We want to add a 100 mm vacuum suction cup to the range we sell through the automation dealers. It's for people with handling robots who lift glass, sheet metal, coated board and plastic mouldings still hot from the tool. The dealers want one sealed item that a fitter can swap at the machine with a spanner. Figure on 5,000 a year. It will list at around 50 euros, so I'd like it to cost us under 15 to make.

One cup has to lift 17 kg, level and at rest, with 0.6 bar of vacuum and a safety factor of two. Nominal vacuum is 0.7 bar. The work is flat, but the robot may come down 2 degrees out of square and it still has to seal. The clear patch on the work can be as small as 115 mm across. Nothing hard may touch the work, and 1 mm steel sheet mustn't come away dished. Work and surroundings run from -20 to 150 °C. Sometimes a cup lands half off the edge of a sheet, so allow for 150 N pushing up at 40 mm from the centre.

It screws into the holders customers already have: a female G1/4 port to ISO 228-1, tapped at least 8 mm deep, with a 20 mm spot face and a 13.3 x 17 x 1.5 mm sealing ring that comes with the holder. Fitters carry a 17 mm spanner. The air goes through that same port. Keep the cup within 25 mm below the holder's face and under 100 g, because people hang a dozen of these on one arm.

The designer's answer:

**How much circle the load needs**

Seventeen kilograms with a factor of two is 17 × 9.81 × 2 = 334 N. At 0.6 bar, or 0.06 N/mm², that takes 5,560 mm², a circle of 84.1 mm. I put the root of the lip on 85 mm and let the lip flare from there to 100 mm, which stays inside the 115 mm patch even when flattened. Counting only the 85 mm circle gives 340 N at 0.6 bar and 397 N at the nominal 0.7 bar. The flattened lip seals outside that circle, so the count is on the safe side.

The other load is the bad landing: 150 N up at 40 mm, or 6 N·m on whatever joins the cup to its holder.

**A flat lip or a bellows**

A bellows would forgive more misalignment. But my flat layout already takes 20.5 mm of the 25 mm below the holder, sealing ring included. The 4.5 mm left would have to hold two more rubber walls of about 2 mm, with no useful travel between them. A bellows also lets the work sway. I choose one conical lip, about 2 mm thick at the root and just over 1 mm at the edge.

Its depth comes from the 2 degrees. The roof of the chamber is 5 mm above the free lip and carries ribs 1 mm high, so the stroke is 4 mm. On a tilted landing the high side of the lip, at radius 50, must touch before a rib at radius 40 does on the low side. That holds while (50 + 40) × sin(tilt) is under 4 mm, which is 2.5 degrees.

The ribs stop the stroke, carry the sheet and leave the air a way to the port. There are twelve, 2 mm wide, from radius 11 to 40. The largest unsupported patch is the middle, about 23 mm across. As a simply supported disc of 1 mm steel under 0.07 N/mm², it sags about 0.004 mm.

**Rubber that takes hot mouldings**

Nitrile is cheaper but won't last at 150 °C, and common fluorocarbon grades are stiff at -20 °C and cost more. Silicone covers both ends.

Rubber alone can't keep a roof of this width flat, so it needs a stiff plate inside. I use a 78 mm aluminium disc, 4 mm thick, in 5052-H32. The bad landing sets the thickness. The disc bends over the edge of the connector's 14 mm boss with an arm of 33 mm. If I harshly let only a 14 mm wide strip carry it, the stress is 6 × 150 × 33 / (14 × 4²) = 133 MPa, against a yield of about 160. At 3 mm it would be 236 MPa. Steel at 3 mm would weigh about 111 g for the disc alone, which breaks the mass limit. At 2 mm the same sum gives 530 MPa, too much for mild steel.

The silicone encloses the disc: 1 mm above, 2.5 mm below and over 3 mm round the rim. The disc is anodised and primed, so it is both bonded and trapped.

**Joining the stud without a leak**

Disc and stud could be turned as one piece. That means 78 mm bar 19.5 mm long, about 250 g of aluminium for some 58 g of part. That turns three quarters of the bar into swarf, which works against the 15 euro aim. I blank the disc from sheet and turn a small connector from 17 mm hexagon bar in 6061-T6, which gives the spanner flats for nothing.

If the connector went into the mould, its hexagon and air bore would have to be shut off against flowing rubber. So I fit it after the cup is cured. A knurled spigot, 10.08 mm across, is pressed from above into the disc's 10 mm hole until the boss seats on the disc. The knurl has to stop it turning when someone unscrews the cup by its rim, which is to be tested. A screwed joint would need locking and could work loose, so I rivet instead. The spigot ends in a hollow tail, which is rolled over through the port into a 90 degree countersink, as a head 12 mm across. That stretches its rim by about a fifth, more than 6061-T6 is sure to take; if trials show cracks, the tail must be annealed first.

The bad landing levers this joint about the boss's edge: 150 × 33 / 7 = 707 N of pull, more than the 397 N of lifting. The hollow tail has 41 mm² at its thinnest, so it sees 17 MPa. The stud's relief, 11 mm outside and 4 mm inside, sees about 49 MPa from 6 N·m and the push together. Both are small against 6061-T6's yield of about 240 MPa, but tightening comes on top, so a torque limit has to be worked out before release.

The knurl leaves a path for air. A round step under the hexagon therefore presses the silicone skin from 1 mm to 0.75 mm, all round the hole. Because the boss seats on metal, the load hardly changes that squeeze.

On top, a 16.8 mm round face takes the holder's ring, and a cone of 13.2 mm centres it. The stud is 8 mm long and goes about 6.5 mm into the port. The 4 mm bore is the only air passage. The chamber holds about 33 cm³, so I expect the customer's hose and valve to set the pick-up time. There are no cables or sensors, and filter and valve stay on the machine.

**Twenty a day**

Five thousand a year is about twenty a working day, which one compression mould can press. An injection tool with its runner would cost more and leave a gate mark. The mould parts at the upper corner of the lip's edge, so flash stays off the sealing cone. The side wall has 2 degrees of draft, and the port widens downward so that the core pulls out. The disc drops over a pilot on the core.

The order is: blank, ream, countersink and anodise the disc; prime it; mould and post-cure the cup; press in the connector; turn the cup over and roll the tail. The rivet's surplus forms a bead in the open port, where it can be inspected. Each cup is then tried on glass for leaks. In service the whole cup is replaced with one spanner.

**Against the brief**

- 17 kg at 0.6 bar: met by calculation, 340 N against 334 N. This is level, at rest and with the load centred under the cup; accelerating upward at 5 m/s², it falls to 340 / 2 / 14.8 = 11.5 kg.
- 2 degrees out of square: to be tested. The geometry allows 2.5, but the bent lip must also close without wrinkling.
- 115 mm patch: met. The lip is 100 mm free and at most about 103 mm flattened.
- 25 mm below the holder: met, 20.5 mm.
- Under 100 g: met. I had booked 80 g, but the volumes add up to about 90 g.
- Nothing hard on the work: met. The rivet bead stays 2.9 mm above the rib faces.
- 1 mm sheet not dished: to be tested. The sag between ribs is tiny, but with no load hanging, 397 N on some 333 mm² of rib face is 1.2 MPa, and soft silicone will squash noticeably. The same test must show that the air still gets through.
- 150 N at 40 mm: to be tested on finished cups. The harsh sum passes cold, at 143 MPa in the thinnest sheet, 3.85 mm, but post-cure and hot work may soften the disc. If its yield falls below that, it must be thicker.
- -20 to 150 °C: silicone suits it, being good for about -50 to 200 °C; the primed bond is to be tested.
- Port, ring and 17 mm spanner: met, with 6.5 mm of stud in 8 mm of thread, a 17 mm ring on a 20 mm spot face, and 17 mm across the flats.
- 5,000 a year: one mould should do; cure time to be tested.
- Under 15 euros: not costed. The blanked disc, hexagon bar and simple mould serve it, but every step still has to be priced.

One trade-off and one question remain. A worn lip scraps the metal with it, because the disc is bonded in. And silicone can leave traces that spoil paint, so dealers shouldn't offer this cup for panels about to be painted. Whether the buyer can leave that work out is still to be asked; if not, the rubber must change.

design.py (build123d, millimetres) builds the pieces and their assembly, and ends with product, the parts list, where each made piece names the folder of its shop programs. Its other words: bodies: what moves as one, the first standing still; joins: how the copies of a body hold; joints: a tree, each at 0 in the pose drawn; order: each copy with the way it comes from, and how far; show: about six seconds of the product at work; set: formed after fitting; flexes: a piece that bends as the hinge; part_of: the larger machine; in_place: wound, tied or threaded where it sits; yearly: how many are made in a year; spec: the ratings, loads, sizes and flows of such a product; turn: leaves its place by turning; tools: tool points with their payload.

FILE: design.py
"""Flat vacuum suction cup, 100 mm, silicone, G1/4 male."""
import math

from build123d import *


# Cup body; heights count from the plane of the free lip
LIP_D = 100
LIP_EDGE_H = 1.2
LIP_LAND = 0.3  # the flat that first touches the work
BODY_D = 85
BODY_FOOT_Z = 7.5
BODY_TOP_Z = 12.5
BODY_DRAFT = 2
BODY_EDGE_R = 1.5
BODY_FOOT_R = 1
SKIN = 1  # depth of the silicone over the disc
SKIN_HOLE_D = 14.5  # leaves the disc bare for the connector's boss, and the squeezed skin room to bulge
ROOF_Z = 5  # roof of the vacuum chamber
ROOF_R = 6  # blend of roof and lip
PORT_R = 1  # blend of roof and port
RIBS = 12  # under the roof, out to the lip's root: they carry the work and leave the air a way
RIB_TURN = 8
RIB_TO, RIB_W = 40, 2
RIB_FROM, RIB_H, RIB_R = 11, 1, 0.5

# Support disc
DISC_D = 78
DISC_T = 4  # as rolled, +-0.15
DISC_HOLE_D = 10  # reamed H7
LEAD_IN = 0.3  # on the hole's mouth and the spigot's tip
GRIP = 2.8  # +-0.05 from the top face down to the 90 degree countersink

# Connector
THREAD_D, THREAD_ROOT_D, THREAD_PITCH, THREAD_ANGLE = 13.157, 11.445, 1.337, 55  # G1/4 A, ISO 228-1
STUD_L = 8
RELIEF_D = 11
RELIEF_L = 2.7
RING_SEAT_D = 13.2  # this cone centres the holder's G1/4 sealing ring, 13.3 x 17 x 1.5
COLLAR_D = 16.8  # round steps on the hexagon: the upper seals on the holder's ring, the lower on the cup's skin
SQUEEZE = 0.25  # the lower step presses the skin by a quarter, which shuts the way along the knurl
BOSS_D = 14  # bears on the bare disc, so that the silicone carries no load and keeps its squeeze
SEAL_FACE_H = 0.3
HEX_AF = 17  # 17 mm spanner, ISO 272
HEX_H = 6.2
HEX_TURN = -13.5
BORE_D = 4
BORE_CHAMFER = 0.1
SPIGOT_D = DISC_HOLE_D + 0.08  # knurled and pressed into the disc
TAIL_D = DISC_HOLE_D - 0.2  # the spigot's smooth, hollow end: first its pilot, then its rivet
TAIL_L = 1.5  # stands out of the disc before it is rolled over
TAIL_BORE_D = 7  # takes the riveting tool's pilot, and keeps the moving metal away from the air passage
DRILL_POINT = 118  # floor of that counterbore
RIVET_D, RIVET_MOUTH_D = 12, 8.5  # the tail as rolled over into the countersink
RIVET_H, RIVET_R = 0.6, 0.5  # its surplus stands free in the port as a bead

DISC_TOP_Z = BODY_TOP_Z - SKIN
DISC_Z = DISC_TOP_Z - DISC_T
RIB_Z = ROOF_Z - RIB_H  # also the lip's stroke, which ends when the work meets the ribs
COUNTERSINK_H = DISC_T - GRIP
COUNTERSINK_D = DISC_HOLE_D + 2 * COUNTERSINK_H
PORT_D = COUNTERSINK_D + 2 * (DISC_Z - ROOF_Z)  # the countersink's cone runs on through the roof
HEX_Z = DISC_T + SKIN  # the connector's heights count from the disc's underside
SEAL_FACE_Z = HEX_Z + HEX_H + SEAL_FACE_H
CONNECTOR_L = SEAL_FACE_Z + STUD_L
TAIL_POINT_H = TAIL_BORE_D / 2 / math.tan(math.radians(DRILL_POINT / 2))
STUD_CHAMFER = (THREAD_D - RELIEF_D) / 2
RING_SEAT_H = (RING_SEAT_D - RELIEF_D) / 2

# Ratings
TILT = 3  # degrees that the insert can tilt on the lip; to 2.5 the lip shuts all round before a rib touches
VACUUM_BAR = 0.7  # below the atmosphere
HOLDING_N = round(VACUUM_BAR / 10 * math.pi / 4 * BODY_D**2)  # 397 N on the circle of the lip's root
PAYLOAD_KG = 17  # level and at rest, at 0.6 bar of vacuum and a safety factor of 2

# Radius and height of the stud, from the sealing face up
STUD = [(RING_SEAT_D / 2, SEAL_FACE_Z),
        (RELIEF_D / 2, SEAL_FACE_Z + RING_SEAT_H),
        (RELIEF_D / 2, SEAL_FACE_Z + RELIEF_L - STUD_CHAMFER),
        (THREAD_D / 2, SEAL_FACE_Z + RELIEF_L),
        (THREAD_D / 2, CONNECTOR_L - STUD_CHAMFER),
        (RELIEF_D / 2, CONNECTOR_L)]

# Radius and height of the tail as turned, and of spigot, boss and lower step above it
TAIL = [(TAIL_D / 2 - LEAD_IN, -TAIL_L),
        (TAIL_D / 2, LEAD_IN - TAIL_L),
        (TAIL_D / 2, COUNTERSINK_H - LEAD_IN),
        (SPIGOT_D / 2, COUNTERSINK_H)]
FOOT = [(SPIGOT_D / 2, DISC_T),
        (BOSS_D / 2, DISC_T),
        (BOSS_D / 2, HEX_Z - SQUEEZE),
        (COLLAR_D / 2, HEX_Z - SQUEEZE),
        (COLLAR_D / 2, HEX_Z)]

DISC_PLACE = Location((0, 0, DISC_Z))
CONNECTOR_PLACE = Location((0, 0, DISC_Z), (0, 0, HEX_TURN))


def make_cup_body():
    """Silicone body with its sealing lip, moulded round the disc before the connector is fitted."""
    port = (PORT_D / 2, ROOF_Z)
    lip_root = (BODY_D / 2, ROOF_Z)
    foot = (BODY_D / 2, BODY_FOOT_Z)
    top_edge = (BODY_D / 2 - (BODY_TOP_Z - BODY_FOOT_Z) * math.tan(math.radians(BODY_DRAFT)), BODY_TOP_Z)
    with BuildPart() as cup:
        # Roof, lip, wall and top, round the room that the disc takes
        with BuildSketch(Plane.XZ) as section:
            Polygon(port, lip_root, (LIP_D / 2 - LIP_LAND, 0), (LIP_D / 2, 0), (LIP_D / 2, LIP_EDGE_H), foot, top_edge,
                    (SKIN_HOLE_D / 2, BODY_TOP_Z), (SKIN_HOLE_D / 2, DISC_TOP_Z), (DISC_D / 2, DISC_TOP_Z),
                    (DISC_D / 2, DISC_Z), (COUNTERSINK_D / 2, DISC_Z), align=None)
            for corner, radius in ((port, PORT_R), (lip_root, ROOF_R), (top_edge, BODY_EDGE_R)):
                fillet(section.vertices().sort_by_distance(corner)[0], radius)
        revolve(axis=Axis.Z)
        # Blend of wall and lip
        fillet(cup.edges().sort_by_distance((0, *foot))[0], BODY_FOOT_R)
        # Support ribs under the roof
        with BuildSketch(Plane.XY.offset(ROOF_Z)):
            with PolarLocations((RIB_FROM + RIB_TO) / 2, RIBS, start_angle=RIB_TURN):
                SlotOverall(RIB_TO - RIB_FROM, RIB_W)
        extrude(amount=-RIB_H)
        fillet(cup.edges(Select.LAST).group_by(Axis.Z)[0], RIB_R)
    return cup.part


def make_support_disc():
    """Blanked plate that keeps the roof flat and carries the load to the connector."""
    with BuildPart() as disc:
        with BuildSketch():
            Circle(DISC_D / 2)
        extrude(amount=DISC_T)
        # Rivet hole, countersunk from below, with a lead-in above
        with Locations(-Plane.XY):
            CounterSinkHole(DISC_HOLE_D / 2, COUNTERSINK_D / 2, counter_sink_angle=90)
        chamfer(disc.edges().group_by(Axis.Z)[-1].sort_by(SortBy.RADIUS)[0], LEAD_IN)
    return disc.part


def make_connector(riveted=True):
    """Bored hexagon stud, as riveted into the disc, or as turned, before its hollow tail is rolled over."""
    bead = (RIVET_D / 2, -RIVET_H)
    if riveted:
        end = [(RIVET_MOUTH_D / 2, -RIVET_H), bead, *((d / 2, (COUNTERSINK_D - d) / 2) for d in (RIVET_D, SPIGOT_D))]
    else:
        end = [(TAIL_BORE_D / 2, -TAIL_L), *TAIL]
    with BuildPart() as connector:
        with BuildSketch(Plane.XY.offset(HEX_Z)):
            RegularPolygon(HEX_AF / 2, 6, major_radius=False)
        extrude(amount=HEX_H)
        # Sealing face
        with BuildSketch(Plane.XY.offset(HEX_Z + HEX_H)):
            Circle(COLLAR_D / 2)
        extrude(amount=SEAL_FACE_H)
        # Ring seat, relief and G1/4 thread
        with BuildSketch(Plane.XZ):
            Polygon((0, SEAL_FACE_Z), *STUD, (0, CONNECTOR_L), align=None)
        revolve(axis=Axis.Z)
        # Counterbored end, spigot, boss and lower step
        with BuildSketch(Plane.XZ) as section:
            Polygon((0, COUNTERSINK_H + TAIL_POINT_H), (TAIL_BORE_D / 2, COUNTERSINK_H), *end, *FOOT, (0, HEX_Z), align=None)
            if riveted:
                fillet(section.vertices().sort_by_distance(bead)[0], RIVET_R)
        revolve(axis=Axis.Z)
        # Air passage
        with Locations((0, 0, CONNECTOR_L)):
            CounterSinkHole(BORE_D / 2, BORE_D / 2 + BORE_CHAMFER, counter_sink_angle=90)
    return connector.part


if __name__ == "__main__":
    assembly = Compound(children=[
        Location((0, 0, 0)) * make_cup_body(),  # Cup body-1
        DISC_PLACE * make_support_disc(),  # Support disc-1
        CONNECTOR_PLACE * make_connector(),  # Connector-1
    ])

product = {
    "name": "Flat vacuum suction cup, 100 mm, silicone, G1/4",
    "yearly": 5000,
    "part_of": "vacuum gripper of a handling robot",
    "pieces": {
        "Cup body": {"folder": "cup_body", "material": "silicone", "finish": "clear #e6dba6 silicone"},
        "Support disc": {"folder": "support_disc", "material": "aluminium 5052-H32", "finish": "#606168 anodised aluminium"},
        "Connector": {"folder": "connector", "material": "aluminium 6061-T6", "finish": "aluminium", "set": True},
    },
    # Only the lip's edge stays on the work; the thick part of the same moulding goes with the insert
    "bodies": {"lip": ["Cup body-1"], "insert": ["Connector-1", "Support disc-1"]},
    "joins": [["Connector-1", "Support disc-1", "press"], ["Connector-1", "Support disc-1", "stake"],
              ["Cup body-1", "Support disc-1", "overmould"]],
    # No axis is driven: the robot sets the cup down, the vacuum draws it onto its ribs, and the lip springs it back.
    # There is no guide or pin: the lip bends, and tilts alike about every level axis, of which Y is listed
    "joints": [{"name": "lip", "type": "turn-slide", "on": "lip", "moves": "insert", "at": [0, 0, LIP_EDGE_H],
                "axis": [0, 0, -1], "about": [0, 1, 0], "range": {"slide": [0, RIB_Z], "turn": [-TILT, TILT]},
                "flexes": "Cup body-1"}],
    "tools": [{"on": "Cup body-1", "at": [0, 0, RIB_Z], "payload_kg": PAYLOAD_KG}],
    "order": [{"put": ["Support disc-1"]},
              {"put": ["Cup body-1"], "in_place": "poured"},  # pressed and cured round the disc in its mould
              {"put": ["Connector-1"], "from": [0, 0, 1], "travel": 10}],  # pressed home, then riveted through the port
    "show": [{"move": {"lip.turn": TILT}, "seconds": 0.8},
             {"move": {"lip.turn": -TILT}, "seconds": 1.2},
             {"move": {"lip.turn": 0}, "seconds": 0.6},
             {"move": {"lip.slide": RIB_Z}, "seconds": 1.2},
             {"move": {"lip.slide": RIB_Z}, "seconds": 1.2},
             {"move": {"lip.slide": 0}, "seconds": 1}],
    "spec": {
        "size": [LIP_D, LIP_D, DISC_Z + CONNECTOR_L],
        "grams": 80,
        "mates": [["Connector-1", "G1/4"]],
        # The robot pulls on the stud; the vacuum holds the disc down over its whole face
        "loads": [{"on": "Connector-1", "newtons": HOLDING_N, "way": [0, 0, 1]},
                  {"on": "Support disc-1", "newtons": HOLDING_N, "way": [0, 0, -1]}],
        # Air is drawn from the chamber to the stud, and blown back to let go; the pressure is a vacuum
        "flows": [{"of": "air", "bar": VACUUM_BAR, "in": [0, 0, ROOF_Z + 1], "out": [0, 0, DISC_Z + CONNECTOR_L - 1], "bore": BORE_D}],
    },
}
